Hand-over after the visit to the fire brigade

They want a radio-controlled tracked firefighting robot with a water cannon, to go into car parks, workshops and scrapyards where crews no longer may. Other brigades would share the order: about 30 a year. Their own workshop repairs the fleet, so they want few kinds of spares.

**Water**
- 2,000 L/min, thrown 45 m, adjustable from jet to fog. The hose brings up to 12 bar on a 2½ inch instantaneous coupling; the robot carries the male half to BS 336.
- Aim 40° to either side, and from 15° below level to 75° above.
- It stands unanchored on dry concrete and must neither tip nor slide, wherever it aims.

**Getting there**
- Through a 600 mm gap with cannon and camera facing ahead. At most 1,600 mm long, and 900 mm high in travel, antennas apart.
- At most 140 kg dry: four people lift it into a van.
- 6 km/h on the flat and a 25° ramp. It pulls 500 N steadily on level concrete, either a charged hose or a casualty on a drag sheet.

**On the job**
- Four hours on a battery that gloved hands can change without tools.
- Outdoors, wet, IP65. It stands close enough to the fire for radiant heat to harm belts and cables, with the hose charged.
- The operator needs a daylight and a thermal picture from above the cannon, and must be able to talk with a casualty.
- An emergency stop on the machine halts every drive and shuts the water.

**Money**
Works cost has to stay under £30,000. They have seen dearer machines and turned them down.

The designer's answer:

**A jet as strong as the robot is heavy**

I start with the jet, because it may decide everything else. I choose 7 bar at the nozzle for the throw. Water then leaves at √(2 × 700,000 / 1,000) = 37 m/s, and 33.3 kg/s of it pushes back with 1,250 N. If I come in at 122 kg, the robot weighs 1,197 N. A level jet at full flow, 540 mm above the ground, makes about 680 N·m, while the weight holds about 211 N·m around the rear bogies. Even at the full 140 kg it would need a grip of 1,250 / 1,373 = 0.9 not to slide, which I can't count on.

An upward jet also presses the robot down, so position matters. With the cannon midway between the bogies, the reaction at 40° passes about 245 mm outside the ground point below the rear pivots: 305 N·m, and it goes over. With the pan axis 300 mm ahead of the middle, the same line passes only 64 mm outside: 80 N·m. So the cannon goes to the nose.

Full flow is allowed from 40° to 70° above level ground. Elsewhere the main valve throttles the nozzle, to 3.6 bar at 30° and 1.3 bar at level. Level flow is then 2,000 × √(1.3/7) = 860 L/min. An inclinometer, the joint encoders and pressure sensors at hose and nozzle give the controller what it needs. The limits use up to 60% of the tipping moment. When throttling, the valve is set for a 12 bar hose; set for 8, it would let a surge to 12 bar take up to 90% before it has moved. The price is level flow: an 8 bar hose gives only 860 × √(8/12) = 700 L/min. At full flow the valve stands open, and a surge from 10 to 12 bar takes 60 × 12/10 = 72%.

**Bringing the water forward**

The hose arrives at the tail on a free swivel, so it can trail as the robot turns. Pipe size follows from the 5 bar between hose and nozzle. A 38 mm bore would carry 29 m/s, and nine bends at a fifth of the dynamic pressure each would eat nearly 8 bar. I use 60.3 × 2 pipe over the deck and 54 × 3 in the monitor; bends, valve and strainer then cost an estimated 3 bar. All of it is 316, sawn, TIG-welded to bought elbows and polished.

The main valve is the centre section of a standard ball valve. Two 15 mm saddle plates replace its end caps and also carry the monitor's thrust into the pedestal, which saves flanges and a separate stand. The actuator takes 10 s, and shuts the valve from its own capacitors if power fails.

After the pan joint the pipe loops out to the right and back, so that the nozzle's line crosses both axes. The loop costs width, but a nozzle offset by only 65 mm would load the pan drive with 957 × 0.065 = 62 N·m at 40°, all that it has. With the loop, thrust asks no torque of either drive.

Pan and tilt share one set of pieces: a bronze sleeve with a 24-tooth wheel, a hardened worm, and a milled 316 housing with a sealed motor can. That gives the workshop one kind of spare, and at 60 housings a year milling needs no casting pattern. The gearmotor gives 8 N·m × 24 × 0.32 = 61 N·m at 21°/s, against an estimated 29 N·m for the nozzle's weight. At that efficiency the worm cannot be driven backward, so I plan no brakes here; run in and shaken, its 5.4° lead may still creep, which is to be tested. Water pushes the joint apart with π/4 × 55² × 1.2 = 2,850 N; the four-point bearing carries 17 kN.

In the nozzle a cone edge of 64 mm leaves a 5 mm gap to the flared mouth. That is about 1,060 mm², which passes 2,000 L/min at a discharge coefficient of 0.85. A sleeve with 25 mm of travel changes jet to fog. The strainer's slots are 4.5 mm, so grit that passes them also passes the gap.

**Hull and tracks**

The hull is a welded tub: 15 mm 6061 sides on a folded 5 mm 5052 belly, with a 10 mm deck. The sides are thick because the wheel stubs screw straight into them. In steel of that thickness the two sides alone would add 15 kg and use up most of the mass margin. Laser, router and mill make the flat and solid pieces without tooling. The rim and the drive seats are cut after welding, so that weld distortion doesn't reach the seals and bearings.

Each side has two bogies of two road wheels, which keep the belt on uneven ground. All small wheels are 80 mm twin discs that run outside the belt's guide horns. The front idler slides on two 16 mm rods. In reverse both belt runs pull on it, about 2,000 N at the drive's peak; its two springs reach 2 × 61 N/mm × 18 mm = 2,200 N at the stop, so the belt cannot slacken enough to climb the sprocket.

For drive, the 25° ramp asks 1,197 × (0.42 + 0.07) = 590 N with rolling drag. Towing asks 500 + 96 = 596 N. Each motor gives 2.1 N·m through 14:1, some 27 N·m at the sprocket. At the belt's cord radius of 77 mm that is 350 N a side, 700 N together. The 25 mm shaft runs in two 6005 bearings; 980 N of preload and 1,035 N of peak drive pull, 41 mm outside the outer one, bend it to 54 MPa. Spring-applied brakes of 4 N·m hold 1,450 N through the same gears, against 957 N of horizontal thrust at 40°, or 1,149 N in a surge.

**Sight, heat and wiring**

A camera on the nozzle would look only where the jet goes, through its spray. I put the zoom and thermal cameras on a mast at the left rear, above the monitor's loop, with lamps, loudspeaker and microphone. Rubber isolators keep the track's shaking out of the picture.

Against heat, each side has three spray jets fed from the hose. A bypass keeps 5 L/min running whenever there is pressure; a solenoid raises it to 15.

The 48 V, 27 Ah battery stores 1.3 kWh, or 4.3 h at 300 W. It feeds the track drivers directly and everything else through a 24 V converter. Four cables a side rise through sealed glands and a comb, then run to the monitor's drives, the valve, the lamps and the spray solenoids. The stop button cuts the contactor, the brakes, the monitor's enable, the valve motor and both camera servos.

**Putting it together**

Weld and coat the tub, then fit the drives, the front handles on their brackets, whose screws the belts will cover, and the bogies and idlers, each wheel without its outer disc. Lay the belts on with the springs slack, fit the discs, then set the guide blocks and preload the springs. Tray, deck and pedestal follow, then the waterway as one unit, the swivels built on the bench, the nozzle and the mast. To change the battery, open two latches, pull two index bolts and lift the lid off.

**Against the brief**

- 2,000 L/min: met only from 40° to 70°, and with an estimated 10 bar in the hose; level flow is 860 L/min from a 12 bar hose and 700 from 8 bar. This is my largest concession. I must ask the brigade whether it suffices: more would need anchoring. The 45 m throw is to be tested; I estimate 55 m or more.
- Jet to fog and the BS 336 male: met.
- Aim: met, ±45° and −20° to 85° from the hull, which stands 3° nose up.
- No tipping or sliding: missed so far. It depends on controller software still to be written, and a second circuit with its own sensors must stop the monitor and shut the valve if the software fails. Which sensors it needs and how fast it must act have to be worked out. A surge at 40° pushes back with 1,250 × 12/10 = 1,500 N and needs a grip of 1,149 / (1,197 + 964) = 0.53, which is to be tested. Aimed aside, it also twists the robot on its tracks and asks for more; how much has to be worked out.
- 600 mm gap: met at about 535 mm with everything facing ahead. The loop and the pan motor stand outside the tracks and can be knocked; turned, the monitor is wider.
- Length: met, about 1,450 mm with the nozzle level. Height: met, about 800 mm in travel; the antennas reach 1,110.
- Mass: met at 122 kg, but the weight lies forward: beside the main valve, the front handles would bear some 47 kg each and leave 14 for each rear one. So they stand on brackets ahead of the nose, 463 mm before the middle between the bogies. The rear ones stand 411 mm behind it, and the weight lies 24 mm before it: each front handle bears 61 × (411 + 24) / (411 + 463) = 30 kg, each rear one 31. The pan motor is the lowest part that passes over them, and clears them by 172 mm.
- Speed: met, 7.8 km/h at most. Driving up the ramp and 500 N pull: met at rated torque. Standing nose down on the ramp is to be tested: the weight lies only some 128 mm behind the front pivots, and at an estimated 262 mm height the slope shifts it 122 mm. Light braking uses up the 6 mm left, and the nose drops about 11° onto the idlers, which stand 52 mm off the ground and 280 mm ahead of the pivots. It goes no further: at 25 + 11 = 36° the weight shifts 262 × tan 36° = 190 mm, and it would take 128 + 280 = 408 to go over. How hard it lands belongs to the test, but a nose that drops is a miss: the front bogies must move forward or the weight back, and how far has to be worked out.
- Four hours: not shown. 4.3 h leaves 8% over at a guessed 300 W, before cold and age take their share. The average is to be tested, and the pack must grow if it falls short.
- Battery change: met as to tools, to be tested with gloves. The feed pipe stops the lid at 48°, so it must come right off, and the 11 kg pack then slides out sideways. A rise pipe of 74 mm would leave only about 10 mm over the pack and trap gloved fingers; at 120 mm it leaves about 50 under the spray valves and 60 under the feed pipe.
- IP65 and heat: to be tested.
- Radio control: the robot's radio is in, the operator's unit isn't in the model yet. Range indoors is to be tested; what the robot does when the link drops has to be worked out.
- Speech: a 10 W horn and a microphone are fitted; whether they can be understood beside the running water is to be tested. Pictures: met with the cannon low, missed with it raised: at full flow and turned left, it can stand in the view. The mast must telescope, to see over the nozzle at work and stay under 900 mm in travel; its stroke, its drive and a way for its cables have to be worked out. The water still rises through the picture; how much it hides is to be tested.
- Emergency stop: met in the wiring for the drives, missed for the water: the cannon's takes 10 s to shut, and the cooling spray runs on. The valve needs a faster drive; how fast water hammer in the hose lets it shut has to be worked out. I'll ask the brigade whether the spray may run on.
- Few kinds of spares: the two swivels share one set, the two track drives another; I must ask the workshop whether that is few enough.
- £30,000: not costed, which must be done before release. Shared swivels, the valve's centre section, standard bearings and tool-free processes serve it.

One more weak spot: the worm wheel bears an estimated 380 MPa at 60 N·m and lasts at 425, but the motor's peak would take it to about 540. So the controller must limit both drives to 60 × (425/380)² = 75 N·m. That leaves no margin, so the limit has to be worked out again from the measured efficiency.

The model below doesn't have the telescoping mast, the second circuit, the faster valve drive, the cure for the ramp and the operator's unit yet. They must be in before I release it.

design.py (build123d, millimetres) builds the pieces and their assembly, and ends with product, the parts list, where each made piece names the folder of its shop programs. Its other words: bodies: what moves as one, the first standing still; joins: how the copies of a body hold; joints: a tree, each at 0 in the pose drawn; stops: copies that meet at the end of a range; loops: pins that close a linkage; couples: gears, screws, belts and cables; rolls: how it runs on the floor; springs: their two ends; cables: drawn only; order: each copy with the way it comes from, and how far; show: about six seconds of the product at work; along: threaded on before the wire is fixed; yearly: how many are made in a year; spec: the ratings, loads, sizes and flows of such a product; drives: what moves each axis; tools: tool points with their payload. Part 1 of 6:

FILE: design.py
"""Tracked firefighting robot with a 2,000 L/min monitor. x points to the rear, y to the right; heights are taken square to the hull."""

import math
from contextlib import contextmanager
from functools import cache

from build123d import *


SIDES = (-1, 1)
NOSE_UP, PAN_SET, TILT_SET, CAMERA_SET = 3, 8.5, 37, 21  # the hull's trim on its suspension, and the aim of monitor and camera
PITCH = {2: 0.4, 3: 0.5, 4: 0.7, 5: 0.8, 6: 1, 8: 1.25, 10: 1.5, 12: 1.75, 14: 2}
CLEARANCE = {2: 2.4, 3: 3.4, 4: 4.5, 5: 5.5, 6: 6.6, 8: 9, 10: 11, 12: 13}
G2, G2_PITCH = 59.6, 2.309  # ISO 228 G2
GLAND_THREAD, SWITCH_HOLE = 12, 22.5  # M12 x 1.5, and the 22 mm panel hole of IEC 60947-5-1
CHARGE_SHELL, SERVICE_SHELL = (19, 23), (15, 17)  # panel hole and barrel of the two flange sockets: neither takes the other's plug
CORD, GROOVE_W, GROOVE_D, SEAL_R, CAN_CORD, BONDED_T = 3, 4, 2.3, 8, 1.5, 1  # O-rings and cord seals, the motor cans' thinner rings, and bonded washers

# Hull
SIDE_IN, SIDE_T = 110, 15
SIDE_OUT = SIDE_IN + SIDE_T
NOSE, TAIL, FLOOR, TUB_TOP = -326, 396, 62, 212
CHIN, TAIL_CHAMFER, BEVEL_FOOT, DECK_FRONT = 28, 34, 192, -316
BELLY_T, BELLY_R, BELLY_TOP = 5, 7, 186
BELLY_LINE = [(NOSE, BELLY_TOP), (NOSE, FLOOR + CHIN), (NOSE + CHIN, FLOOR), (TAIL - TAIL_CHAMFER, FLOOR), (TAIL, FLOOR + TAIL_CHAMFER), (TAIL, TUB_TOP)]
RIB_DEPTH = 3
SIDE_PANELS = [[(-196, 120), (-158, 120), (-72, 182), (-72, 194), (-196, 194)], [(-140, 120), (-72, 120), (-72, 169)],
               [(72, 124), (124, 124), (186, 194), (72, 194)], [(138, 124), (198, 124), (198, 192)]]
BAR, BAR_HOLES, FLOOR_BARS, RIM_STOCK = 20, (-90, -30, 30, 90), (-267, -40, 140, 254), 1  # the rim is faced after welding
NOSE_BAR_W, NOSE_ROW, TAIL_ROW, EDGE_ROW = 30, -309, TAIL - BELLY_T - BAR / 2, 119.5
DECK_T = 10
DECK = TUB_TOP + DECK_T
OPEN_SCREWS, PEDESTAL_SCREWS, SUNK_SCREWS = (-280, -28, 300, 378), tuple(range(-230, -64, 33)), (50, 140, 230)
TUB_SEAL, PEDESTAL_SEAL, LID_SEAL = (-301, 375, 113.5), (-237, -49, 107), (25, 260, 104)  # front, rear, half width
BAY_HATCH, BATTERY_HATCH = (-226, -54, 98), (39, 245, 93)
# The lid's sponge cord, squeezed by a third, and the battery's pads ask 270 N of the two latches, whose rubber tips give 350 to 600
LID_CORD, LID_GROOVE, TIP_SQUEEZE = 5, (7, 3.3), 0.9
PEDESTAL_FRONT, PEDESTAL_REAR, PEDESTAL_NOSE, PEDESTAL_HALF, PEDESTAL_H, PEDESTAL_FLANGE = -242, -45, -272, 113, 46, 5
PEDESTAL_ROOM, PEDESTAL_ROOF = (-232, -53, 101), 12
PEDESTAL_STEP, PEDESTAL_INSET, PEDESTAL_BLEND = (-134, -126), 2, 2
PEDESTAL_TOP = DECK + PEDESTAL_H
WING_SCREWS = [(x, s * y) for x, y in ((-262, 52), (-248, 102)) for s in SIDES]
EYE_Z, EYE_THREAD, SOCKET_Y, COLLAR_L = 24, 20, 80, 10
EYE_FLANGE, EYE_SCREWS, SOCKET_FLANGE, SOCKET_SCREWS = (27, 22, 5), [(x, y) for x in (-22, 22) for y in (-17, 17)], (32, 3), [(x, y) for x in (-12, 12) for y in (-12, 12)]
GLAND_ROW = [(-114, 94), (-96, 82), (-78, 94), (-60, 82)]  # staggered, so that a socket spanner goes over each
LID_BASE, LID_TOP, LID_SKIRT, LID_H = (-9, 269, 122), (52, 251, 100), 12, 40
LID_ROOM, LID_ROOM_H, LID_NOTCH, LID_FLUTES, LID_FLUTE_W, LID_FLUTE_D = (34, 250, 96), 22, (16, 108), (-69, -27, 27, 69), 28, 1.5
GRIP, GRIP_FLOOR, LATCH_NOTCH = (158, 232, 103), 18, (256, 13)
HINGE_Z, HINGE_Y, HINGE_W, HINGE_H, HINGE_SCREWS = 7.5, 90, 35, 15, [(-14, -9), (-14, 9)]
HINGE_PIN, BOLT_THREAD, BOLT_STROKE = 6, (10, 17), 8  # the index bolts that the lid swings on
LATCH_Y, LATCH_SEAT, LATCH_SCREWS = 70, 16, [(x, y) for x in (279, 305) for y in (-12, 12)]
ARM_PIVOT, LEVER_PIVOT, TOGGLE_PIN, LINK_PIVOT, LATCH_TIP, LATCH_OPEN = (280, 12), (284, 28), (295, 19), (312, 8), (263, 20), 142.5  # shut, the toggle pin lies 1 past the line of its neighbours
LID_HEEL, LID_OPEN = 8, 47.95  # the bevel on which the lid swings, and the angle at which it meets the feed pipe
MAST_GLANDS = [(298, -22), (298, -100)]
STOP_AT, STOP_LEAD, SWITCH_AT, BREATHER_AT = (373.5, -98), (364, -98), (298, 24), (350, -50)  # the stop button faces up from the deck's corner behind the mast, outside the coupling's swing
POST_D, POST_BORE, POST_H, POST_ROOF, POST_FOOT_T, STOP_BODY, POST_SCREWS = 44, 32, 56, 4, 5, 45, [(-30, 0), (7.5, 30)]  # it lifts the button above the cross bar and houses its contacts
LUG_Y, LUG_T, LUG_EYE, LUG_SCREWS, LUG_FLUTE, LUG_FLUTE_D = 98, 12, (-13, 210), (115, 177), (-10.5, -3.5, 110, 172), 1.5  # from the nose plate
LUG_OUTLINE = [(0, 92), (0, BEVEL_FOOT), (8, 208), (8, 220, 6), (-4, 231, 6), (-22, 231, 6), (-34, 219, 6), (-34, 201, 6), (-14, 178, 8), (-14, 104, 6)]

# Electrics on the tray
TRAY, TRAY_T = (-285, 262, 106), 4
TRAY_Z = FLOOR + BELLY_T + BAR
TRAY_TOP = TRAY_Z + TRAY_T
BATTERY_X, BATTERY_SIZE, BATTERY_PEGS, BATTERY_WELL = 142, (200, 180, 145), [(-70, 0), (70, 30)], 30  # the pegs fit one way round only
PAD_SIZE, PAD_T, PAD_Y = (120, 15), 11, 30
MODULES = {"Track driver": ((110, 66, 34), [(-25, -70), (-25, 70)]), "Converter": ((120, 60, 38), [(-170, 74)]), "Monitor controller": ((120, 60, 30), [(-170, -74)]),
           "Contactor": ((68, 46, 62), [(-82, 0)]), "Main fuse": ((70, 24, 26), [(2, 0)]), "Inclinometer": ((54, 36, 22), [(-258, 62)])}
MODULE_EAR, EAR_T = 10, 3
BOARD_X, BOARD_SIZE, BOARD_T, PILLAR_H = -205, (140, 80), 1.6, 10
BOARD_HOLES = [(x, y) for x in (-65, 0, 65) for y in (-35, 35)]
BOARD_PLUGS = {name: (x, y) for y, row in ((-27, ("bus", "valve", "left brake", "mast", "video", "contactor")), (27, ("camera", "supply", "right brake", "lamps", "spray", "stop")))
               for x, name in zip(range(-50, 51, 20), row)}

# Running gear
TRACK_Y, BELT_W, BELT_T, TREAD_H, HORN_H, TREAD_PITCH = 198, 80, 6, 8, 16, 27
WHEEL_D, DISC_T, DISC_IN, DISC_LIP, SPOKES, SPOKE_W, DISH = 80, 13, 26, 2, 3, 4, 6
WHEEL_BEARING, DRIVE_BEARING, SWIVEL_BEARING, PAN_BEARING, HEAD_BEARING = (12, 28, 8), (25, 47, 12), (55, 72, 9), (25, 37, 7), (15, 24, 5)  # 6001, 6005, 6811, 6805, 6802
BEARING_IN = DISC_IN + DISC_LIP
HUB_FACE = BEARING_IN + WHEEL_BEARING[2]
AXLE_END, AXLE_D, BEARING_FLANGE, EYE_D, PRESS, RING_PRESS = 31.5, 16, (30.5, 1.5), 38, 0.03, 0.02
ROLLER_HUB, ROLLER_PILOT, ROLLER_CIRCLE = 41, 23, 35
BOGIE_X, BOGIE_ARM, BOGIE_DROP, BOGIE_SWING = (-152, 152), 70, 38, 15
BOGIE_Z = WHEEL_D / 2 + BELT_T + TREAD_H + BOGIE_DROP
PLATE_IN, PLATE_T, HUB_D, HUB_SPIGOT, HUB_BORE, PIVOT_D, BUSH_L = 14, 8, 48, 28, 18, 16, 12
PLATE_OUT = PLATE_IN + PLATE_T
AXLE_SHOULDER = PLATE_OUT + BEARING_FLANGE[1] - WHEEL_BEARING[2]
HUB_SCREWS, TIE_SCREWS = [(x, y) for x in (-13.5, 13.5) for y in (-13.5, 13.5)], [(-38, -16), (38, -16)]
DOWEL, BOGIE_DOWELS = (6, 40), [(-48, -30), (48, -30)]  # they line up the bearing seats of a bogie's two plates
BOGIE_HALF = [(16, 27, 18), (34, 0, 14), (BOGIE_ARM + 6, -22), (BOGIE_ARM, -42)]
BOSS_D, BOSS_L, BOSS_FOOT, BOSS_SCREWS, DOG, DOG_ANGLE = 46, 49, 10, [(-32, 0), (32, 0)], (31, 42), 15  # the dog that ends a bogie's swing: its radii and half angle
STUB_HEX, STUB_HEX_L, STUB_THREAD, FINE = 30, 10, 16, 1.5
OUTREACH = TRACK_Y - SIDE_OUT
ROLLERS, IDLER, SPROCKET = [(-220, 174), (216, 174)], (-438, 83), (332, 126)
STRUT_RISE, STRUT_TRAVEL, TAKE_UP, ROD_D, ROD_Y = 9.5, 10, 5, 16, 22  # the full travel frees 19 of belt; it takes 25 to lift it over the teeth
CROSSHEAD, CROSSHEAD_HALF, GUIDE, GUIDE_H, GUIDE_FACE, GUIDE_DISH = (42, 58), 34, (134, 204), 26, 38, 6
ROD_PILOT, ROD_THREAD_END, WIPER, FRONT_BUSH, REAR_BUSH, STOP_RECESS = 14, 79, (ROD_D, 22, 3), (ROD_D, 18, 12), (12, 14, 15), (19, 8)
OUTER_STOP = GUIDE[1] - STOP_RECESS[1]
INNER_STOP = OUTER_STOP - REAR_BUSH[2]
ROD_STEP, ROD_END = INNER_STOP - STRUT_TRAVEL, OUTER_STOP + TAKE_UP
SPRING_D, SPRING_WIRE, SPRING_L, SPRING_FREE, SPRING_COILS = 27, 4.5, 52, 60, 6  # a pair pushes with 980 N as fitted and 2,200 N at the stop; the peak pull in reverse is 1,940 N
SEAT_T, PRELOAD_NUT_H, STOP_WASHER_T = 2.5, 8, 1.6
BLOCK_FOOT, BLOCK_FOOT_T, BLOCK_NECK, STRUT_SCREWS = (GUIDE[0], 210, 43), 10, -34, [(x, y) for x in (148, 188) for y in (-31, 31)]
# The guide block slides on a key that is let into the hull's side and takes a kerb's moment. Its jack screw bears on the key's end; with the slide's take-up it makes good 32 of belt.
BLOCK_SET, STRUT_KEY, STRUT_KEY_SUNK, STRUT_KEY_PROUD, JACK_Z = (-2, 12), (148, 198, 6), 8, 15, 9  # how far the block can be set back and forward
BOX_Z, BOX_H, BOX_FLOOR, COVER_T = 145, 79, 12, 6
BOX_QUARTER, BOX_SCREWS = [(64, 30, 6), (30, 47, 6)], [(x, y) for x in (-30, 30) for y in (-18, 18)]
COVER_SCREWS, DAMPER_TOP = [(a * x, b * y) for x, y in ((57, 27), (28, 41)) for a in SIDES for b in SIDES], (75, 2)
OVAL, OVAL_H, FLUTE_PLACES, FLUTE_W, FLUTE_D, DAMPER_EYE, DAMPER_PIN = (47, 27), 2, range(-48, 49, 8), 3, 1, 10, 8
SPROCKET_TEETH, SPROCKET_TOOTH, SPROCKET_T, DRUM_D, DRUM_HALF, SPROCKET_HUB, SPROCKET_SPOKES, SPOKE_DEPTH = 9, 9, 14, 112, 18, (-22, 12), 6, 14
SPROCKET_R = SPROCKET_TEETH * TREAD_PITCH / math.pi - BELT_T / 2  # a tooth for every second pitch of the belt's cord line
CAP_T, CAP_DISH, CAP_ROOM, CAP_CIRCLE = 14, 10, (20, 5), 88

# Track drive, from the hull's outer face outward
CARTRIDGE_SPIGOT, CARTRIDGE_D, CARTRIDGE_FLANGE, CARTRIDGE_ENDS, CARTRIDGE_SHOULDER, CARTRIDGE_CIRCLE, CARTRIDGE_SEAL = 62, 60, (102, 10), (-19, 48), (-2, 26), 78, 88
SHAFT_STUB, SHAFT_COLLAR, SHAFT_IN, SLEEVE_D = 20, 30, -45, 32
SPROCKET_KEY, REDUCER_KEY = (8, 7, 25, 68, 4), (6, 6, 20, -33, 3.5)  # DIN 6885 A: width, height, length, middle, depth in the shaft
MOTOR_SHAFT, MOTOR_KEY, BRAKE_KEY = 12, (4, 4, 10, -56, 2.5), (4, 4, 10, -109, 2.5)
REDUCER_END, MOTOR_END, BRAKE_END, MOTOR_CIRCLE, BRAKE_CIRCLE, TRACK_RATIO = -63, -101, -121, 82, 58, 14
WASHER_D, WASHER_T = 38, 4

# Waterway
FEED_D, MONITOR_D, SPRAY_D = 60.3, 54, 17.2
WALL, HEAVY_WALL, MONITOR_WALL, SPRAY_WALL, ORIFICE = 2, 2.9, 3, 1.6, (2.2, 2)  # the orifice: its bore and thickness
LONG_R, SHORT_R, SPRAY_R, SPRAY_BEND_R, TEE = 65, 51, 38, 26, 25
PAN_X, VALVE_Z, VALVE_L, VALVE_PAD, VALVE_BOLT, ACTUATOR_CIRCLE = -300, 313, 80, 92, 32, 50  # the saddles take the place of a three-piece valve's end caps; the pad is ISO 5211 F05
SADDLE_T, SADDLE_R, SADDLE_HALF, SADDLE_FOOT, SADDLE_SCREW_Y, FACE_SEAL = 15, 57, 105, 22, 90, 62
VALVE_X = PAN_X + LONG_R + SADDLE_T + VALVE_L / 2
SADDLE_X = [VALVE_X + s * (VALVE_L + SADDLE_T) / 2 for s in SIDES]
PORT_THREAD, PORT_PITCH, PORT_FACE, PORT_SEAL = 8, 1, 17, (8.3, 13)  # M8 x 1 ports for pressure sensors and drain valves, each with a spot face for a bonded seal
SADDLE_TOP, SPOT_DEPTH, SADDLE_DRAIN, CAVITY_DRAIN = 46, 1.2, (55, -13), (48, -34)  # the drains, across and above the valve's axis
G_QUARTER, G_QUARTER_PITCH, JET_SOCKET_L = 13.2, 1.337, 11  # ISO 7 R1/4 for the jets, which are set in sealant and turned to their aim
JET_BEND, JET_AIM = 45, {"riser": 180, "track": 90, "tail": 90}  # a jet's tongue turns its fan off its axis: up over monitor and nose, out onto the track, out across the mast
STAY_T, STAY_ROOT, STAY_TIP = 5, 40, 14  # webs between the feed pipe and the spray rails
STUB_L, RISE, RISE_L, TAKE_OFF, FEED_L, FEED_COLLAR, HOSE_SWIVEL_L = 20, 60, 120, 101, 420, (67, 10), 56  # the rise lifts feed pipe and spray valves clear of the hands that take the battery out
NIPPLE_NECK, NIPPLE_SHOULDER, NIPPLE_D, BORE, THREAD_L = 6, 11, 66, 50, 20
INLET_THREAD_L, STRAINER_T, STRAINER_BARS, STRAINER_BAR, STRAINER_SLOT = 18, 4, 7, 2, 4.5
SHORT_L, SOLENOID_L, RAIL_L, LATERAL, LATERAL_AT, LATERAL_L, BYPASS_ROLL = 32, 76, 60, 55, 8, 30, 50
TAIL_BENDS, TAIL_STRAIGHT = (-40, 40, 50), 26
RAIL_T, RAIL_SPAN, RAIL_Y, ARM_T = 10, (-242, -122), (78, 118), 10
RAIL_Z = PEDESTAL_TOP + SADDLE_FOOT
LAMP_FOOT, FRONT_HANDLE, HANDLE_L, HANDLE_BORE = (-205, 106), (-475, 210), 105, (20, 45)  # so far forward, the front handles bear as much as the rear ones
ARM_OUTLINE = [(-215, RAIL_Z), (-138, RAIL_Z, 3), (-138, 322, 6), (-50, 322, 3), (-50, 336, 3), (-160, 336, 14), (-180, 304, 8), (-215, 300, 2)]
COMB_Z, COMB_T, COMB_SCREWS, CABLE_D = 323, 12, (-105, -87, -69), 6

# Monitor swivel, from the inlet flange's face along the flow
FLANGE_D, FLANGE_T, FLANGE_CIRCLE, SWIVEL_BORE, SPIGOT_L = 96, 8, 79, 48, 4
FOOT_T, BARREL_D, BARREL, JOURNAL_D, JOURNAL_END, SEAT_Z, OUTLET_T, SWIVEL_L, OUTLET_CIRCLE = 10, 86, (11, 96), 70, 24, 66, 8, 114, 79
# Worm and throated wheel touch along lines: by ISO 14521 the flanks bear 264 MPa under the nozzle's weight and 380 at the rated 60 N m, where the bronze lasts at 425
MODULE, TEETH, SHIFT, WHEEL_TIP_D, WORM_PITCH_D, WORM_Z, FACE_W, WORM_L, BACKLASH = 2.5, 24, 0.5, 69.5, 26.5, 48, 20, 36, 0.1  # the wheel's rims pass the journal's bore
WORM_TIP_R, THROAT_R, ROOT_ROOM, FLANK_SLOPE = WORM_PITCH_D / 2 + MODULE, WORM_PITCH_D / 2 - MODULE, 0.3 * MODULE, math.tan(math.radians(20))
WORM_BEARING, WORM_SEAL, WATER_SEALS, WEEP = (12, 32, 10), (12, 20, 5), (82.5, 92), (2.5, 89)  # 7201; the weep hole between the two water seals: its bore and height
SHIM_T, SWIVEL_SHIM, WORM_SHIM = 1, (55, 60), (22, 31.8)  # picked on assembly: one takes up the circlip's play, so that the water can't lift the worm in its wheel; one sets the worm's end play at 0.03 to 0.08
STOP_RIM, STOP_CIRCLE, STOP_HOLES, STOP_LUG_T, STOP_LUG_H, KEYWAY, STOP_LUG_SCREWS = 116, 104, range(-90, 91, 15), 12, 10, (41, 74), (30, 61)
LEAD_ANGLE = math.asin(MODULE / WORM_PITCH_D)
LEAD, WHEEL_PITCH_D = math.pi * MODULE / math.cos(LEAD_ANGLE), MODULE * TEETH / math.cos(LEAD_ANGLE)
WORM_X, WORM_SHAFT = (WHEEL_PITCH_D + WORM_PITCH_D) / 2 + SHIFT * MODULE, 17
WORM_BOX, WORM_ENDS, WORM_BOX_SCREW, WORM_CAP_T, TANG = 38, (-46, 71), 14, 4, (8, 26, 12)  # the tang: across its flats, its end, and the flats' length
CAN_D, CAN_WALL, CAN_THREAD, CAN_RELIEF, CAN_L, CAN_END_T, MOTOR_PLATE = 72, 3, 68, (12, 15), 172, 6, (5, 14)
GEARMOTOR_CIRCLE, PLUG_AT, GREASE_AT, GREASE_Z = 52, [(-26.5, -8), (-26.5, 8)], -48, (32, 58)
LOOP_DIP = 20
PAN_Z = VALVE_Z + LONG_R + FLANGE_T
TILT_Y = SWIVEL_L + LONG_R
LOOP_L = TILT_Y + FLANGE_T - LONG_R
TILT_X, TILT_Z = -2 * LONG_R * math.cos(math.radians(LOOP_DIP)), PAN_Z + SWIVEL_L + LONG_R - 2 * LONG_R * math.sin(math.radians(LOOP_DIP))
PAN_RANGE, TILT_RANGE = (-45, 45), (-20, 85)
STOP_SCREWS, TILT_FLANGE_AT = {"pan": (-60, 60), "tilt": (-90, 45)}, 10  # the lug meets a screw's head 3 degrees past each end; at this tilt it stands over the middle hole

# Nozzle, from the tilt axis along the jet
BODY_D, BODY, SPIDER_T, BODY_RINGS, SPANNER_HOLE = 68, (130, 367), 10, (184, 190), (4.2, 3.5, 200)  # for a pin spanner: diameter, depth, place
MOUTH_D, MOUTH_BACK, MOUTH_SEAL, MOUTH_SLOPE, THROAT, FLARE_L, NOZZLE_GAP = 85.5, 344, 346.5, math.radians(50), (60, 357), 28, 5  # the body's flared mouth; the throat: its bore and place
SLEEVE_BORE, GUIDE_BANDS, GUIDE_BAND = 68.4, (265, 310), (BODY_D, BODY_D + 3, 5.6)  # the sleeve rides on two PTFE bands, clear of the body, whose open joints vent the room behind the mouth
SPIDER_Z, LOCK_NUT_H = BODY[0] + 4 + THREAD_L, 14.4
NOZZLE_TAP = BODY[0] - 10  # where the nozzle's pressure is read, on the neutral side of the last bend
SLEEVE_OD, SLEEVE, SLEEVE_LAND, SLEEVE_ROOM, SLEEVE_RINGS, SLEEVE_TRAVEL = 102, (262, 365), 318, 86, (336, 343, 350), 25
RING_D, RING_SEAT, RING_H, RING_TEETH, RING_GAP = 98, (92, 10), 9, 32, (4, 6)
BAFFLE_D, METERING_D, BAFFLE, STEM_D, STEM_THREAD, STEM_HOLE = 76, 64, (355, 371, 374), 16, 12, 12.2
ACTUATOR_Y, ACTUATOR_D, ACTUATOR, ACTUATOR_ROLL, HOOD_L = 72, 46, (74, 260), -6, 66
CLAMP, CLAMP_R, CLAMP_SCREWS = (134, 170), 43, [(-11, -41), (11, -41)]

# Rear frame and camera mast
CROSS_BAR, CROSS_BAR_D, CROSS_BAR_HALF, REAR_HANDLE, BRACKET_T, BRACKET_SCREWS, LOCK_DROP = (335, 280), 30, 190, (396, 292), 10, [(280, 197), (350, 197)], 44
BRACKET_OUTLINE = [(260, 184, 6), (364, 184, 6), (364, 262, 10), (376, 274, 10), (412, 276, 14), (412, 308, 14), (322, 302, 20), (260, 226, 12)]
BRACKET_WINDOW = [(268, 216, 6), (312, 216, 6), (312, 272, 6)]
FRONT_SCREWS = [(-312, 188), (-256, 188)]
FRONT_OUTLINE = [(-245, 170, 8), (-245, 206, 8), (-322, 206, 20), (-460, 226, 16), (-491, 226, 14), (-491, 194, 14), (-322, 168, 20)]
MAST_Y, BASE_T, BASE_TOP = -168, 44, 26
BASE_OUTLINE = [(-23, BASE_TOP), (-23, -26, 20), (-13, -58, 10), (13, -58, 10), (23, -26, 20), (23, BASE_TOP)]
CLOVER_T, CLOVER_CIRCLE, LOBE_D, CLOVER_SCREWS, ISOLATOR_H = 25, 60, 38, [(x, y) for x in (-12, 12) for y in (-12, 12)], 22
COLUMN_D, COLUMN_L, COLUMN_HEAD, COLUMN_GLANDS = 44, 57, (60, 93), [(90, 20), (0, 36)]
COLUMN_ROOM, SPINDLE_BORE, PAN_SEAL, HEAD_SEAL, GROMMET_SEAT = (22, 70), 11, (28, 37, 4), (15, 21, 3), (10, 12)
PAN_SEATS, PAN_FLANGE, PAN_BARREL, PAN_SERVO_H = (99, 122), (80, 94, 113), (50, 131), 34
COLLAR_SCREWS, SERVO_CIRCLE, SPINDLE_CIRCLE = [(x, y) for x in (-24.5, 24.5) for y in (-24.5, 24.5)], 43.5, 17.5
CASE_X, CASE_Y, CASE_NECK, CASE_SHOULDER, CASE_H, CASE_FLOOR, CASE_WALL = 36, 47, 35, 124, 172, 12, 6
CASE_FLUTES, CASE_FLUTE_D = range(72, 103, 9), 2
BACK_T, BACK_BLOCK_T, BACK_SCREWS, ANTENNA_AT = 5, 30, [(y, z) for y in (-43.5, 43.5) for z in (6, 62, 117)], (54, 35)
SPEAKER_Z, SPEAKER_CIRCLE, MIC_Z, MIC_SCREWS, RADIO_SCREWS = 78, 52, 146, [(y, z) for y in (-19, 19) for z in (-9, 9)], [(-20, 90), (20, 90)]
COLLAR_SEAL, MIC_SEAL, COLUMN_CAP_H, BACK_VENT = 54, 19, 7, (0, 34)  # inside the grooves of two O-rings, the cap in the column's foot, and the body's vent
HEAD_AXIS, YOKE_T, YOKE_SCREWS, TRUNNION_D, TRUNNION_CIRCLE, HEX_DRIVE = (-24, 264), 12, [(-16, 146), (16, 146)], 17.5, 25, 8
YOKE_OUTLINE = [(-CASE_X, CASE_SHOULDER), (CASE_X, CASE_SHOULDER), (CASE_X, 168, 20), (0, 273, 20), (-12, 288, 14), (-38, 288, 14), (-48, 273, 14), (-48, 235, 30), (-CASE_X, 196, 30)]
HEAD_FRONT, HEAD_REAR, HEAD_HALF, HEAD_WALL, HEAD_BACK, BROW_L, FACE_T = 82, 26, 33.5, 8, 6, 24, 6
HEAD_FLUTES, HEAD_FLUTE_ENDS, HEAD_FLUTE_W, HEAD_FLUTE_D, YOKE_PLUGS = (30, 39), (-14, 46), 6, 1.5, [(-CASE_X, 131), (-CASE_X, 160), (-CASE_X, 188), (-48, 245)]
HEAD_SIDE = [(24, -52, 8), (HEAD_HALF, -31, 8), (HEAD_HALF, 46, 8), (24, 58, 8)]
BROW_SIDE = [(24, -52, 8), (HEAD_HALF, -31, 8), (HEAD_HALF, 15, 7), (55, 25, 14), (55, 48, 14), (24, 58, 8)]
HEAD_ROOM = [(17, -45, 10.5), (HEAD_HALF - HEAD_WALL, -24, 10.5), (HEAD_HALF - HEAD_WALL, 50, 10.5)]
HEAD_LAMP, LAMP_SEAT, ZOOM_WINDOW, THERMAL_WINDOW, BEZEL_T = (40, 37), (20, 10), (22, 40), (-25.5, 30), 2  # a window: its height and clear diameter
FACE_SCREWS = [(s * y, z) for y, z in ((22, 53), (29.5, 2), (29.5, -26), (22, -45)) for s in SIDES]
ZOOM_SCREWS, THERMAL_SCREWS, TILT_MOTOR_SCREW = (70, 46), (72, 56), 16.5


def at(origin=(0, 0, 0), up=(0, 0, 1), x=None):
    """A frame at origin with its z along up."""
    return Location(Plane(origin, x_dir=x or ((1, 0, 0) if abs(up[0]) < 0.9 else (0, 1, 0)), z_dir=up))


def on(frame, points, z=0):
    return [frame * Pos(u, v, z) for u, v in points]


def polar(r, degrees):
    return r * math.cos(math.radians(degrees)), r * math.sin(math.radians(degrees))


def circle_of(count, d, start=0):
    return [polar(d / 2, start + 360 * k / count) for k in range(count)]


def spot(frame, *point):
    return tuple((frame * Pos(*point)).position) if point else tuple(frame.position)


def heading(frame, way=(0, 0, 1)):
    return tuple((frame * Pos(*way)).position - frame.position)


def in_elevation(frame, *point):
    """x and z in the hull of a point in another frame."""
    x, _, z = spot(HULL.inverse() * frame, *point)
    return x, z


TOP, UNDER = Location(), Rot(180, 0, 0)
ELEVATION = at(up=(0, -1, 0))  # sketches in x and z, seen from the left
END_VIEW = at(up=(1, 0, 0))  # sketches in y and z, seen from the rear
HULL = Rot(0, NOSE_UP, 0)
STRUT = HULL * Pos(IDLER[0], 0, IDLER[1]) * Rot(0, -STRUT_RISE, 0)
PIVOTS = [in_elevation(Pos(x, 0, BOGIE_Z)) for x in BOGIE_X]
ROAD_WHEELS = [in_elevation(Pos(x + s * BOGIE_ARM, 0, BOGIE_Z - BOGIE_DROP)) for x in BOGIE_X for s in SIDES]
PAN = HULL * Pos(PAN_X, 0, 0) * Rot(0, 0, PAN_SET)
TILT = PAN * Pos(TILT_X, 0, TILT_Z) * Rot(0, TILT_SET, 0)
NOZZLE = TILT * at(up=(-1, 0, 0), x=(0, 0, 1)) * Rot(0, 0, ACTUATOR_ROLL)
MAST_BASE = HULL * Pos(CROSS_BAR[0], MAST_Y, CROSS_BAR[1])
COLUMN = MAST_BASE * Pos(0, 0, BASE_TOP + 2 * CLOVER_T + ISOLATOR_H)
TURRET = COLUMN * Rot(0, 0, CAMERA_SET)
CASE = TURRET * Pos(0, 0, PAN_FLANGE[2])
HEAD = CASE * Pos(HEAD_AXIS[0], 0, HEAD_AXIS[1]) * at(up=(-1, 0, 0), x=(0, -1, 0))  # z along the line of sight, y up


# Features, used inside BuildPart

def outline(points):
    """A face through corners (x, y) or (x, y, radius)."""
    corners = []
    for before, here, after in zip([points[-1], *points[:-1]], points, [*points[1:], points[0]]):
        p = Vector(here[:2])
        a, b = (Vector(before[:2]) - p).normalized(), (Vector(after[:2]) - p).normalized()
        r, half = here[2] if len(here) > 2 else 0, math.radians(a.get_angle(b)) / 2
        corners.append((p + a * (r / math.tan(half)), p + (a + b).normalized() * (r / math.sin(half) - r), p + b * (r / math.tan(half))) if r else (p, None, p))
    edges = []
    for (start, middle, end), following in zip(corners, corners[1:] + corners[:1]):
        if middle is not None:
            edges.append(Edge.make_three_point_arc(start, middle, end))
        if (following[0] - end).length > 1e-6:
            edges.append(Edge.make_line(end, following[0]))
    return Face(Wire(edges))


def box(x0, x1, y0, y1, r=0):
    return [(x0, y0, r), (x1, y0, r), (x1, y1, r), (x0, y1, r)]


def span(size, r=0, grow=0):
    front, rear, half = size
    return box(front - grow, rear + grow, -half - grow, half + grow, r)


def square(side, r=0):
    return box(-side / 2, side / 2, -side / 2, side / 2, r)


def hexagon(across_flats):
    return circle_of(6, across_flats / math.cos(math.pi / 6))


def both_x(half):
    return [*half, *[(-p[0], *p[1:]) for p in reversed(half)]]


def both_y(half):
    return [*half, *[(p[0], -p[1], *p[2:]) for p in reversed(half)]]


def pad(shape, z0, z1, frame=TOP, mode=Mode.ADD):
    """Extrudes an outline or a sketch from z0 to z1 of a frame."""
    face = outline(shape) if isinstance(shape, list) else shape
    extrude(frame * Pos(0, 0, z0) * face, z1 - z0, dir=heading(frame), mode=mode)


def pocket(shape, z0, z1, frame=TOP):
    pad(shape, z0, z1, frame, Mode.SUBTRACT)


def boss(d, z0, z1, *frames, mode=Mode.ADD):
    add([frame * Pos(0, 0, z0) * Solid.make_cylinder(d / 2, z1 - z0) for frame in frames or [TOP]], mode=mode)


def bore(d, z0, z1, *frames):
    boss(d, z0, z1, *frames, mode=Mode.SUBTRACT)


def section(profile):
    """The half section through corners (diameter, z) or (diameter, z, chamfer)."""
    corners, points = [Vector(p[0] / 2, 0, p[1]) for p in profile], []
    for k, (corner, given) in enumerate(zip(corners, profile)):
        neighbours = corners[k - 1], corners[(k + 1) % len(corners)]
        points += [corner + (n - corner).normalized() * given[2] for n in neighbours] if len(given) > 2 else [corner]
    return Face(Wire.make_polygon(points))


def turned(profile, frame=TOP, mode=Mode.ADD):
    revolve(frame * section(profile), Axis(spot(frame), heading(frame)), mode=mode)


def groove(d, root, z, width):
    """The corners of a groove in a turned profile, in the order of rising z."""
    return [(d, z), (root, z), (root, z + width), (d, z + width)]


def sink(frames, profile):
    tool = Solid.revolve(section([(0, 0), *profile, (0, profile[-1][1])]), 360, Axis.Z)
    add([frame * tool for frame in frames], mode=Mode.SUBTRACT)


def drilled(frames, d, depth):
    sink(frames, [(d, 0), (d, -depth)])


def clear(frames, size, depth):
    drilled(frames, CLEARANCE[size], depth)


def countersunk(frames, size, depth):
    d, mouth = CLEARANCE[size], 2.24 * size
    sink(frames, [(mouth, 0), (d, (d - mouth) / 2), (d, -depth)])


def counterbored(frames, size, depth, seat):
    d, mouth = CLEARANCE[size], 2 * size
    sink(frames, [(mouth, 0), (mouth, -seat), (d, -seat), (d, -depth)])


def tapped(frames, size, grip):
    """A blind thread for a screw that goes in by grip, with the tap's lead and the core hole under it."""
    pitch = PITCH[size]
    thread = math.ceil(2 * (grip + 1.6 * pitch)) / 2
    sink(frames, [(size, 0), (size, -thread), (size - pitch, -thread), (size - pitch, -thread - math.ceil(4 * pitch) / 2)])


def seal_groove(size, z0, z1, width=GROOVE_W):
    with BuildSketch() as track:
        add(outline(span(size, SEAL_R + width / 2, width / 2)))
        add(outline(span(size, SEAL_R - width / 2, -width / 2)), mode=Mode.SUBTRACT)
    pocket(track.sketch, z0, z1)


def face_groove(z, inside=FACE_SEAL, frame=TOP):
    """The groove of an O-ring in the face at z."""
    turned([(inside, z), (inside, z - GROOVE_D), (inside + 2 * GROOVE_W, z - GROOVE_D), (inside + 2 * GROOVE_W, z)], frame, Mode.SUBTRACT)


def blended(sketch, radius):
    """The sketch's outline with its inside corners rounded for the cutter."""
    wire = sketch.face().outer_wire()
    return Face(wire.offset_2d(radius).offset_2d(-radius))


def spoke_pockets(count, hub, rim, width, radius, z0, z1):
    with BuildSketch() as dish:
        Circle(rim / 2)
        Circle(hub / 2, mode=Mode.SUBTRACT)
        with PolarLocations(rim / 2, count):
            Rectangle(rim, width, mode=Mode.SUBTRACT)
        fillet(dish.vertices(), radius)
    pocket(dish.sketch, z0, z1)


# Hull

def edge_row(xs):
    return [(x, s * EDGE_ROW) for x in xs for s in SIDES]


COVERED_SCREWS = [(TAIL_ROW, BAR_HOLES[0]), (OPEN_SCREWS[-1], -EDGE_ROW)]  # they lie under the stop post
OPEN_ROW = [point for point in edge_row(OPEN_SCREWS) + [(x, y) for x in (NOSE_ROW, TAIL_ROW) for y in BAR_HOLES] if point not in COVERED_SCREWS]
SUNK_ROW = edge_row(SUNK_SCREWS) + COVERED_SCREWS
STOP_ROW = [(STOP_AT[0] + x, STOP_AT[1] + y) for x, y in POST_SCREWS]
HINGE_ROW = [(x, s * HINGE_Y + y) for s in SIDES for x, y in HINGE_SCREWS]
LATCH_ROW = [(x, s * LATCH_Y + y) for s in SIDES for x, y in LATCH_SCREWS]
TRAY_ROW = [(x, y) for x in FLOOR_BARS if abs(x - BATTERY_X) > BATTERY_SIZE[0] / 2 for y in BAR_HOLES[::3]]
GLANDS = [(x, s * y) for s in SIDES for x, y in GLAND_ROW]
FEET = [(x, s * SADDLE_SCREW_Y) for s in SIDES for x in SADDLE_X]
EYE = at((PEDESTAL_NOSE, 0, EYE_Z), (-1, 0, 0))
SOCKETS = [at((PEDESTAL_FRONT, s * SOCKET_Y, EYE_Z), (-1, 0, 0)) for s in SIDES]


def module_ears(name):
    reach = (MODULES[name][0][0] - MODULE_EAR) / 2
    return [(-reach, 0), (reach, 0)]


def module_row(name):
    return [(x + u, y + v) for x, y in MODULES[name][1] for u, v in module_ears(name)]


@cache
def make_left_side():
    with BuildPart() as side:
        pad([(DECK_FRONT, TUB_TOP), (NOSE, BEVEL_FOOT), *[(*p, BELLY_R + BELLY_T) for p in BELLY_LINE[1:-1]], BELLY_LINE[-1]], 0, SIDE_T)
        for panel in SIDE_PANELS:
            pocket([(*p, 6) for p in panel], SIDE_T - RIB_DEPTH, SIDE_T)
        face = Pos(0, 0, SIDE_T)
        sink(on(face, [SPROCKET]), [(CARTRIDGE_SPIGOT + 2, 0), (CARTRIDGE_SPIGOT, -1), (CARTRIDGE_SPIGOT, -SIDE_T)])
        clear(on(face * Pos(*SPROCKET), circle_of(6, CARTRIDGE_CIRCLE)), 6, SIDE_T)
        face_groove(SIDE_T, CARTRIDGE_SEAL, Pos(*SPROCKET))
        drilled(on(face, PIVOTS + ROLLERS), STUB_THREAD, SIDE_T)
        drilled(on(face, BRACKET_SCREWS + FRONT_SCREWS + [in_elevation(TOP, x, 0, BOX_Z + z) for x, z in BOX_SCREWS] + [in_elevation(STRUT, x, 0, z) for x, z in STRUT_SCREWS]), 8, SIDE_T)
        pocket(span(STRUT_KEY, STRUT_KEY[2]), -STRUT_KEY_SUNK, 0, face * Pos(*IDLER) * Rot(0, 0, STRUT_RISE))
        drilled(on(face, [in_elevation(TOP, pivot + x, 0, BOGIE_Z + z) for pivot in BOGIE_X for x, z in BOSS_SCREWS]), 8, SIDE_T)
        tapped([at((x, TUB_TOP, EDGE_ROW - SIDE_IN), (0, 1, 0)) for x in OPEN_SCREWS + PEDESTAL_SCREWS + SUNK_SCREWS], 5, 10)
    return side.part


@cache
def make_right_side():
    with BuildPart() as side:
        add(make_left_side())
        mirror(about=Plane.XY, mode=Mode.REPLACE)
    return side.part


@cache
def make_belly():
    inward = lambda a, b: Vector(a[1] - b[1], b[0] - a[0]).normalized()
    normals = [inward(a, b) for a, b in zip(BELLY_LINE, BELLY_LINE[1:])]
    inside = [Vector(p) + (a + b) * (BELLY_T / (1 + a.dot(b))) for p, a, b in zip(BELLY_LINE, normals[:1] + normals, normals + normals[-1:])]
    bent = lambda line, r: [(*tuple(p)[:2], r if 0 < k < len(line) - 1 else 0) for k, p in enumerate(line)]
    with BuildPart() as belly:
        pad(bent(BELLY_LINE, BELLY_R + BELLY_T) + bent(inside, BELLY_R)[::-1], -SIDE_IN, SIDE_IN, ELEVATION)
        clear([at((NOSE, s * LUG_Y, z), (-1, 0, 0)) for s in SIDES for z in LUG_SCREWS], 6, BELLY_T)
    return belly.part


NOSE_BAR = [(0, 0), (NOSE_BAR_W, 0), (NOSE_BAR_W, TUB_TOP - BELLY_TOP), (DECK_FRONT - NOSE, TUB_TOP - BELLY_TOP), (0, BEVEL_FOOT - BELLY_TOP)]


@cache
def make_nose_bar():
    with BuildPart() as bar:
        pad(NOSE_BAR, -SIDE_IN, SIDE_IN, ELEVATION)
        tapped(on(TOP, [(NOSE_ROW - NOSE, y) for y in BAR_HOLES], TUB_TOP - BELLY_TOP), 5, 10)
    return bar.part


def cross_member(height):
    pad(box(-BAR / 2, BAR / 2, -SIDE_IN, SIDE_IN), 0, height)
    tapped(on(TOP, [(0, y) for y in BAR_HOLES], height), 5, 10)


@cache
def make_hull_bar():
    with BuildPart() as bar:
        cross_member(BAR)
    return bar.part


@cache
def make_tail_bar():
    with BuildPart() as bar:
        cross_member(BAR - RIM_STOCK)
    return bar.part


@cache
def make_deck():
    top = Pos(0, 0, DECK_T)
    with BuildPart() as deck:
        pad(span((DECK_FRONT, TAIL, SIDE_OUT), 2), 0, DECK_T)
        pocket(span(BAY_HATCH, 9), 0, DECK_T)
        pocket(span(BATTERY_HATCH, 9), 0, DECK_T)
        seal_groove(TUB_SEAL, 0, GROOVE_D)
        seal_groove(PEDESTAL_SEAL, DECK_T - GROOVE_D, DECK_T)
        seal_groove(LID_SEAL, DECK_T - LID_GROOVE[1], DECK_T, LID_GROOVE[0])
        clear(on(top, OPEN_ROW + edge_row(PEDESTAL_SCREWS)), 5, DECK_T)
        countersunk(on(top, SUNK_ROW), 5, DECK_T)
        drilled(on(top, WING_SCREWS + HINGE_ROW + LATCH_ROW + STOP_ROW), 5, DECK_T)
        drilled(on(top, [*MAST_GLANDS, BREATHER_AT]), GLAND_THREAD, DECK_T)
        drilled(on(top, [STOP_LEAD]), 9, DECK_T)
        drilled(on(top, [SWITCH_AT]), SWITCH_HOLE, DECK_T)
    return deck.part


@cache
def make_pedestal():
    top, narrow = Pos(0, 0, PEDESTAL_H), PEDESTAL_HALF - PEDESTAL_INSET
    with BuildPart() as pedestal:
        pad(both_y([(PEDESTAL_REAR, SIDE_OUT, 4), (-254, SIDE_OUT, 8), (-254, 74, 10), (PEDESTAL_NOSE, 56, 6)]), 0, PEDESTAL_FLANGE)
        pad(both_y([(PEDESTAL_REAR, narrow, 4), (PEDESTAL_STEP[1], narrow, 12), (PEDESTAL_STEP[0], PEDESTAL_HALF, 8), (PEDESTAL_FRONT, PEDESTAL_HALF, 8), (PEDESTAL_FRONT, 58, 10), (PEDESTAL_NOSE, 30, 6)]), 0, PEDESTAL_H)
        fillet(pedestal.edges().group_by(Axis.Z)[-1], PEDESTAL_BLEND)
        pocket(span(PEDESTAL_ROOM, 9), 0, PEDESTAL_H - PEDESTAL_ROOF)
        clear(on(TOP, edge_row(PEDESTAL_SCREWS) + WING_SCREWS, PEDESTAL_FLANGE), 5, PEDESTAL_FLANGE)
        drilled(on(top, FEET), 8, PEDESTAL_ROOF)
        drilled(on(top, GLANDS), GLAND_THREAD, PEDESTAL_ROOF)
        sink([EYE], [(EYE_THREAD, 0), (EYE_THREAD, -20), (EYE_THREAD - FINE, -20), (EYE_THREAD - FINE, PEDESTAL_NOSE - PEDESTAL_ROOM[0])])  # M20 x 1.5 for the driving camera
        tapped(on(EYE, EYE_SCREWS), 3, 7)
        for socket, (hole, _) in zip(SOCKETS, (CHARGE_SHELL, SERVICE_SHELL)):
            drilled([socket], hole, PEDESTAL_ROOM[0] - PEDESTAL_FRONT)
        tapped([hole for socket in SOCKETS for hole in on(socket, SOCKET_SCREWS)], 3, 5)
    return pedestal.part


@cache
def make_camera_collar():
    wide, high, flange_t = EYE_FLANGE
    with BuildPart() as collar:
        pad(box(-wide, wide, -high, high, 4), 0, flange_t)
        boss(42, flange_t, COLLAR_L)
        bore(EYE_THREAD + 0.5, 0, COLLAR_L)
        clear(on(TOP, EYE_SCREWS, flange_t), 3, flange_t)
    return collar.part


@cache
def make_lid():
    with BuildPart() as lid:
        pad(span(LID_BASE), 0, LID_SKIRT)
        loft([Pos(0, 0, LID_SKIRT) * outline(span(LID_BASE)), Pos(0, 0, LID_H) * outline(span(LID_TOP))], ruled=True)
        pocket(box(-40, LID_NOTCH[0], -LID_NOTCH[1], LID_NOTCH[1], 7), 0, LID_H)
        pocket([(0, 0), (LID_BASE[0], LID_HEEL), (LID_BASE[0], 0)], -LID_BASE[2], LID_BASE[2], ELEVATION)
        pocket(span(LID_ROOM, 9), 0, LID_ROOM_H)
        for y in LID_FLUTES:
            pocket(box(*LID_BASE[:2], y - LID_FLUTE_W / 2, y + LID_FLUTE_W / 2), LID_H - LID_FLUTE_D, LID_H)
        for s in SIDES:
            pocket(box(*GRIP[:2], s * GRIP[2], s * 140, 7), GRIP_FLOOR, LID_H)  # finger grip
            pocket(box(LATCH_NOTCH[0], 290, s * LATCH_Y - LATCH_NOTCH[1], s * LATCH_Y + LATCH_NOTCH[1], 7), LATCH_SEAT, LID_H)
            drilled([at((0, s * LID_BASE[2], HINGE_Z), (0, s, 0))], HINGE_PIN + 0.2, LID_BASE[2] - LID_NOTCH[1])
    return lid.part


@cache
def make_hinge_block():
    with BuildPart() as block:
        pad([(-22, 0), (7.5, 0), (7.5, HINGE_H, 5), (-22, HINGE_H, 2)], -HINGE_W / 2, HINGE_W / 2, ELEVATION)
        size, length = BOLT_THREAD
        sink([at((0, -HINGE_W / 2, HINGE_Z), (0, -1, 0))], [(CLEARANCE[size], 0), *groove(CLEARANCE[size], size, -(HINGE_W + length) / 2, length)[::-1], (CLEARANCE[size], -HINGE_W)])
        counterbored(on(TOP, HINGE_SCREWS, HINGE_H), 5, HINGE_H, 5)
    return block.part


@cache
def make_stop_post():
    r, ((front, _), (_, inner)) = POST_D / 2, POST_SCREWS
    with BuildPart() as post:
        pad([(r + 0.5, -r - 2, 12), (r + 0.5, inner + 7, 6), (-8, inner + 7, 6), (front - 7, 12, 6), (front - 7, -r - 2, 12)], 0, POST_FOOT_T)
        boss(POST_D, POST_FOOT_T, POST_H)
        bore(POST_BORE, 0, POST_H - POST_ROOF)
        bore(SWITCH_HOLE, 0, POST_H)
        clear(on(TOP, POST_SCREWS, POST_FOOT_T), 5, POST_FOOT_T)
    return post.part


@cache
def make_tow_lug():
    with BuildPart() as lug:
        pad(LUG_OUTLINE, 0, LUG_T)
        drilled(on(TOP, [LUG_EYE], LUG_T), 22, LUG_T)
        for floor in (0, LUG_T - LUG_FLUTE_D):
            pocket(box(*LUG_FLUTE, 3.5), floor, floor + LUG_FLUTE_D)
        drilled([at((0, z, LUG_T / 2), (1, 0, 0)) for z in LUG_SCREWS], 6, 17)
    return lug.part


@cache
def make_tray():
    top = Pos(0, 0, TRAY_T)
    with BuildPart() as tray:
        pad(span(TRAY, 8), 0, TRAY_T)
        countersunk(on(top, TRAY_ROW), 5, TRAY_T)
        drilled(on(top, [p for name in MODULES for p in module_row(name)]), 4, TRAY_T)
        drilled(on(top * Pos(BOARD_X, 0), BOARD_HOLES), 3, TRAY_T)
        drilled(on(top * Pos(BATTERY_X, 0), BATTERY_PEGS), 13, TRAY_T)
    return tray.part


@cache
def make_battery_pad():
    with BuildPart() as foam:
        pad(span((-PAD_SIZE[0] / 2, PAD_SIZE[0] / 2, PAD_SIZE[1] / 2), 3), 0, PAD_T)
    return foam.part


@cache
def make_control_board():
    with BuildPart() as board:
        pad(span((-BOARD_SIZE[0] / 2, BOARD_SIZE[0] / 2, BOARD_SIZE[1] / 2)), 0, BOARD_T)
        drilled(on(TOP, BOARD_HOLES, BOARD_T), 3.2, BOARD_T)
    return board.part


# Running gear

WHEEL_SEAT = WHEEL_BEARING[1] - RING_PRESS

def bearing_seats(frames, depth):
    sink(frames, [(WHEEL_SEAT + 0.8, 0), (WHEEL_SEAT, -0.4), (WHEEL_SEAT, -depth)])


@cache
def make_wheel_disc():
    socket, nose, floor, seat = WHEEL_BEARING[0], PLATE_OUT + BEARING_FLANGE[1] - DISC_IN, AXLE_END + 0.5 - DISC_IN, HUB_FACE - DISC_IN
    with BuildPart() as disc:
        turned([(socket, nose, 0.4), (AXLE_D + 1, nose), (AXLE_D + 1, 0), (WHEEL_D, 0, 1), (WHEEL_D, DISC_T, 1), (20, DISC_T, 0.5), (20, seat), (CLEARANCE[8], seat), (CLEARANCE[8], floor), (socket, floor)])
        spoke_pockets(SPOKES, 28, WHEEL_D - 8, SPOKE_W, 4.5, DISC_T - DISH, DISC_T)
    return disc.part


@cache
def make_roller_disc():
    with BuildPart() as disc:
        turned([(ROLLER_PILOT, 0, 0.4), (WHEEL_D, 0, 1), (WHEEL_D, DISC_T, 1), (WHEEL_SEAT, DISC_T, 0.5), (WHEEL_SEAT, DISC_LIP), (ROLLER_PILOT, DISC_LIP)])
        spoke_pockets(SPOKES, ROLLER_HUB, WHEEL_D - 8, SPOKE_W, 4.5, DISC_T - DISH, DISC_T)
        clear(on(TOP, circle_of(SPOKES, ROLLER_CIRCLE), DISC_T), 3, DISC_T)
    return disc.part


@cache
def make_roller_hub():
    pilot, end = ROLLER_PILOT - 0.05, DISC_IN + DISC_LIP - 0.5
    half = [(19, end), (pilot, end, 0.3), (pilot, DISC_IN), (ROLLER_HUB, DISC_IN, 0.5)]
    with BuildPart() as hub:
        turned([*half, *[(p[0], -p[1], *p[2:]) for p in reversed(half)]])
        tapped([hole for face in (TOP, UNDER) for hole in on(face, circle_of(SPOKES, ROLLER_CIRCLE), DISC_IN)], 3, 7)
    return hub.part


@cache
def make_wheel_axle():
    seat, _, width = WHEEL_BEARING
    half = [(seat - 0.04, AXLE_END, 0.4), (seat - 0.04, AXLE_SHOULDER + width), (seat, AXLE_SHOULDER + width - 1), (seat, AXLE_SHOULDER), (AXLE_D, AXLE_SHOULDER, 0.4)]
    with BuildPart() as axle:
        turned([(0, AXLE_END), *half, *[(p[0], -p[1], *p[2:]) for p in reversed(half)], (0, -AXLE_END)])
        tapped([Pos(0, 0, AXLE_END), UNDER * Pos(0, 0, AXLE_END)], 8, 12)
    return axle.part


def stub(profile):
    """A stub axle that screws into the hull's side up to its hexagon, with a relief behind its thread."""
    turned([(0, -SIDE_T), (STUB_THREAD, -SIDE_T, 1), *groove(STUB_THREAD, 13.6, -3, 3)[:3], (2 * STUB_HEX, 0), (2 * STUB_HEX, STUB_HEX_L), *profile, (0, profile[-1][1])])
    pad(hexagon(STUB_HEX), -SIDE_T, profile[-1][1], mode=Mode.INTERSECT)
    tapped([Pos(0, 0, profile[-1][1])], 8, 14.5)


@cache
def make_roller_stub():
    shoulder, seat = OUTREACH - HUB_FACE, WHEEL_BEARING[0]
    with BuildPart() as axle:
        stub([(17, STUB_HEX_L), (17, shoulder, 0.4), (seat, shoulder), (seat, OUTREACH + HUB_FACE - 0.2, 0.4)])
    return axle.part


@cache
def make_pivot_stub():
    shoulder, journal = OUTREACH - PLATE_OUT - 1.1, PIVOT_D - 0.06
    with BuildPart() as axle:
        stub([(24, STUB_HEX_L), (24, shoulder, 0.5), (journal, shoulder), (journal, OUTREACH + PLATE_OUT + 1.1, 0.5)])
    return axle.part


def spacer(inside, outside, length, edge=0.4):
    turned([(inside, 0, edge), (outside, 0, edge), (outside, length, edge), (inside, length, edge)])


@cache
def make_roller_spacer():
    with BuildPart() as tube:
        spacer(WHEEL_BEARING[0] + 0.2, AXLE_D, 2 * BEARING_IN)
    return tube.part


@cache
def make_pivot_boss():
    heel, toe = (polar(r, DOG_ANGLE - 90) for r in DOG)
    with BuildPart() as boss_part:
        with BuildSketch() as plan:
            Circle(BOSS_D / 2)
            add(outline([(0, 0), *both_x([toe])[::-1]]))
        with BuildSketch() as foot:
            add(plan.sketch)
            SlotCenterToCenter(2 * BOSS_SCREWS[1][0], 18)
        pad(blended(foot.sketch, 9), 0, BOSS_FOOT)
        pad(blended(plan.sketch, 9), BOSS_FOOT, BOSS_L)
        pad(both_x([heel, toe]), BOSS_L, OUTREACH - PLATE_IN - 0.5)
        sink([UNDER], [(36, 0), (36, -STUB_HEX_L - 0.5), (24.2, -STUB_HEX_L - 0.5), (24.2, -BOSS_L)])
        clear(on(TOP, BOSS_SCREWS, BOSS_FOOT), 8, BOSS_FOOT)
    return boss_part.part


WHEEL_EYES = [(s * BOGIE_ARM, -BOGIE_DROP) for s in SIDES]


def bogie_plate(hole):
    top, flank_angle = Pos(0, 0, PLATE_T), DOG_ANGLE + BOGIE_SWING - 90
    with BuildSketch() as plan:
        add(outline(both_x(BOGIE_HALF)[::-1]))
        with Locations(*WHEEL_EYES):
            Circle(EYE_D / 2)
    pad(blended(plan.sketch, 7), 0, PLATE_T)
    pocket(both_x([(*polar(DOG[0] - 3, flank_angle), 3), polar(2 * DOG[0], flank_angle)]), 0, PLATE_T)  # the notch that the dog stands in
    drilled([top], HUB_SPIGOT + 0.3, PLATE_T)
    bearing_seats(on(top, WHEEL_EYES), PLATE_T)
    drilled(on(top, HUB_SCREWS + TIE_SCREWS), hole, PLATE_T)
    drilled(on(top, BOGIE_DOWELS), DOWEL[0], PLATE_T)


@cache
def make_outer_bogie_plate():
    with BuildPart() as plate:
        bogie_plate(CLEARANCE[5])
    return plate.part


@cache
def make_inner_bogie_plate():
    with BuildPart() as plate:
        bogie_plate(5)
    return plate.part


@cache
def make_bogie_hub():
    half = [(HUB_BORE, PLATE_OUT, 0.5), (HUB_SPIGOT, PLATE_OUT, 0.5), (HUB_SPIGOT, PLATE_IN), (HUB_D, PLATE_IN, 0.5)]
    with BuildPart() as hub:
        turned([*half, *[(p[0], -p[1], *p[2:]) for p in reversed(half)]])
        clear(on(TOP, HUB_SCREWS, PLATE_IN), 5, 2 * PLATE_IN)
    return hub.part


@cache
def make_tie_sleeve():
    with BuildPart() as sleeve:
        spacer(5.3, DAMPER_PIN - 0.06, 2 * PLATE_IN, 0.2)
    return sleeve.part


@cache
def make_damper_pin():
    d, length = DAMPER_PIN - 0.06, DAMPER_EYE + 2
    with BuildPart() as pin:
        turned([(0, 0), (d, 0, 0.3), (d, -length), (13, -length), (13, -length - 4, 0.5), (0, -length - 4)])
        drilled([TOP], 5, length + 4)
    return pin.part


@cache
def make_centre_housing():
    with BuildPart() as housing:
        pad(both_y(both_x(BOX_QUARTER)), 0, BOX_H)
        pocket(both_y(both_x([(50, 21, 11), (24, 33, 11)])), BOX_FLOOR, BOX_H)
        clear(on(TOP, BOX_SCREWS, BOX_FLOOR), 8, BOX_FLOOR)
        tapped(on(TOP, COVER_SCREWS, BOX_H), 5, 10)
    return housing.part


def flute(x):
    """Where the centre line of a cover's flute starts, clear of the oval, and where it ends."""
    start = OVAL[1] * math.sqrt(max(1 - ((abs(x) - FLUTE_W) / OVAL[0]) ** 2, 0)) + 4
    return start, max(43 if abs(x) < 20 else 33, start + 4)


COVER_FLUTES = [(x, *(s * y for y in flute(x))) for s in SIDES for x in FLUTE_PLACES]


@cache
def make_centre_cover():
    ear, drop = DAMPER_TOP
    with BuildPart() as cover:
        pad(both_x([*both_y(BOX_QUARTER)[2:], (66, drop - 14, 10), (ear + 8, drop - 7, 6), (ear + 8, drop + 7, 6), (66, drop + 14, 10), *BOX_QUARTER]), 0, COVER_T)
        with BuildSketch(Plane.XY.offset(COVER_T)):
            Ellipse(*OVAL)
        extrude(amount=OVAL_H)
        with BuildSketch(Plane.XY.offset(COVER_T)):
            for x, start, end in COVER_FLUTES:
                with Locations((x, (start + end) / 2)):
                    SlotCenterToCenter(abs(end - start), FLUTE_W, rotation=90)
        extrude(amount=-FLUTE_D, mode=Mode.SUBTRACT)
        clear(on(TOP, COVER_SCREWS + [(s * ear, drop) for s in SIDES], COVER_T), 5, COVER_T)
    return cover.part


@cache
def make_idler_carrier():
    half = GUIDE_H / 2
    with BuildPart() as carrier:
        with BuildSketch() as plan:
            Circle(EYE_D / 2)
            add(outline(box(0, CROSSHEAD[1], -half, half)))
        pad(blended(plan.sketch, 9), -PLATE_IN, PLATE_IN)
        boss(EYE_D, -PLATE_OUT, PLATE_OUT)
        pad(box(*CROSSHEAD, -half, half), -CROSSHEAD_HALF, CROSSHEAD_HALF)
        bearing_seats([face * Pos(0, 0, PLATE_OUT) for face in (TOP, UNDER)], PLATE_OUT)
        sink([at((CROSSHEAD[1], 0, s * ROD_Y), (1, 0, 0)) for s in SIDES], [(ROD_PILOT + 0.6, 0), (ROD_PILOT, -0.3), (ROD_PILOT, CROSSHEAD[0] - CROSSHEAD[1])])
    return carrier.part


ROD_ROUNDS = [(ROD_PILOT + PRESS, CROSSHEAD[0] + 0.5, CROSSHEAD[1]), (ROD_D - 0.04, ROD_THREAD_END + 1, ROD_STEP), (REAR_BUSH[0] - 0.04, ROD_STEP, ROD_END)]  # ground: diameter, from, to
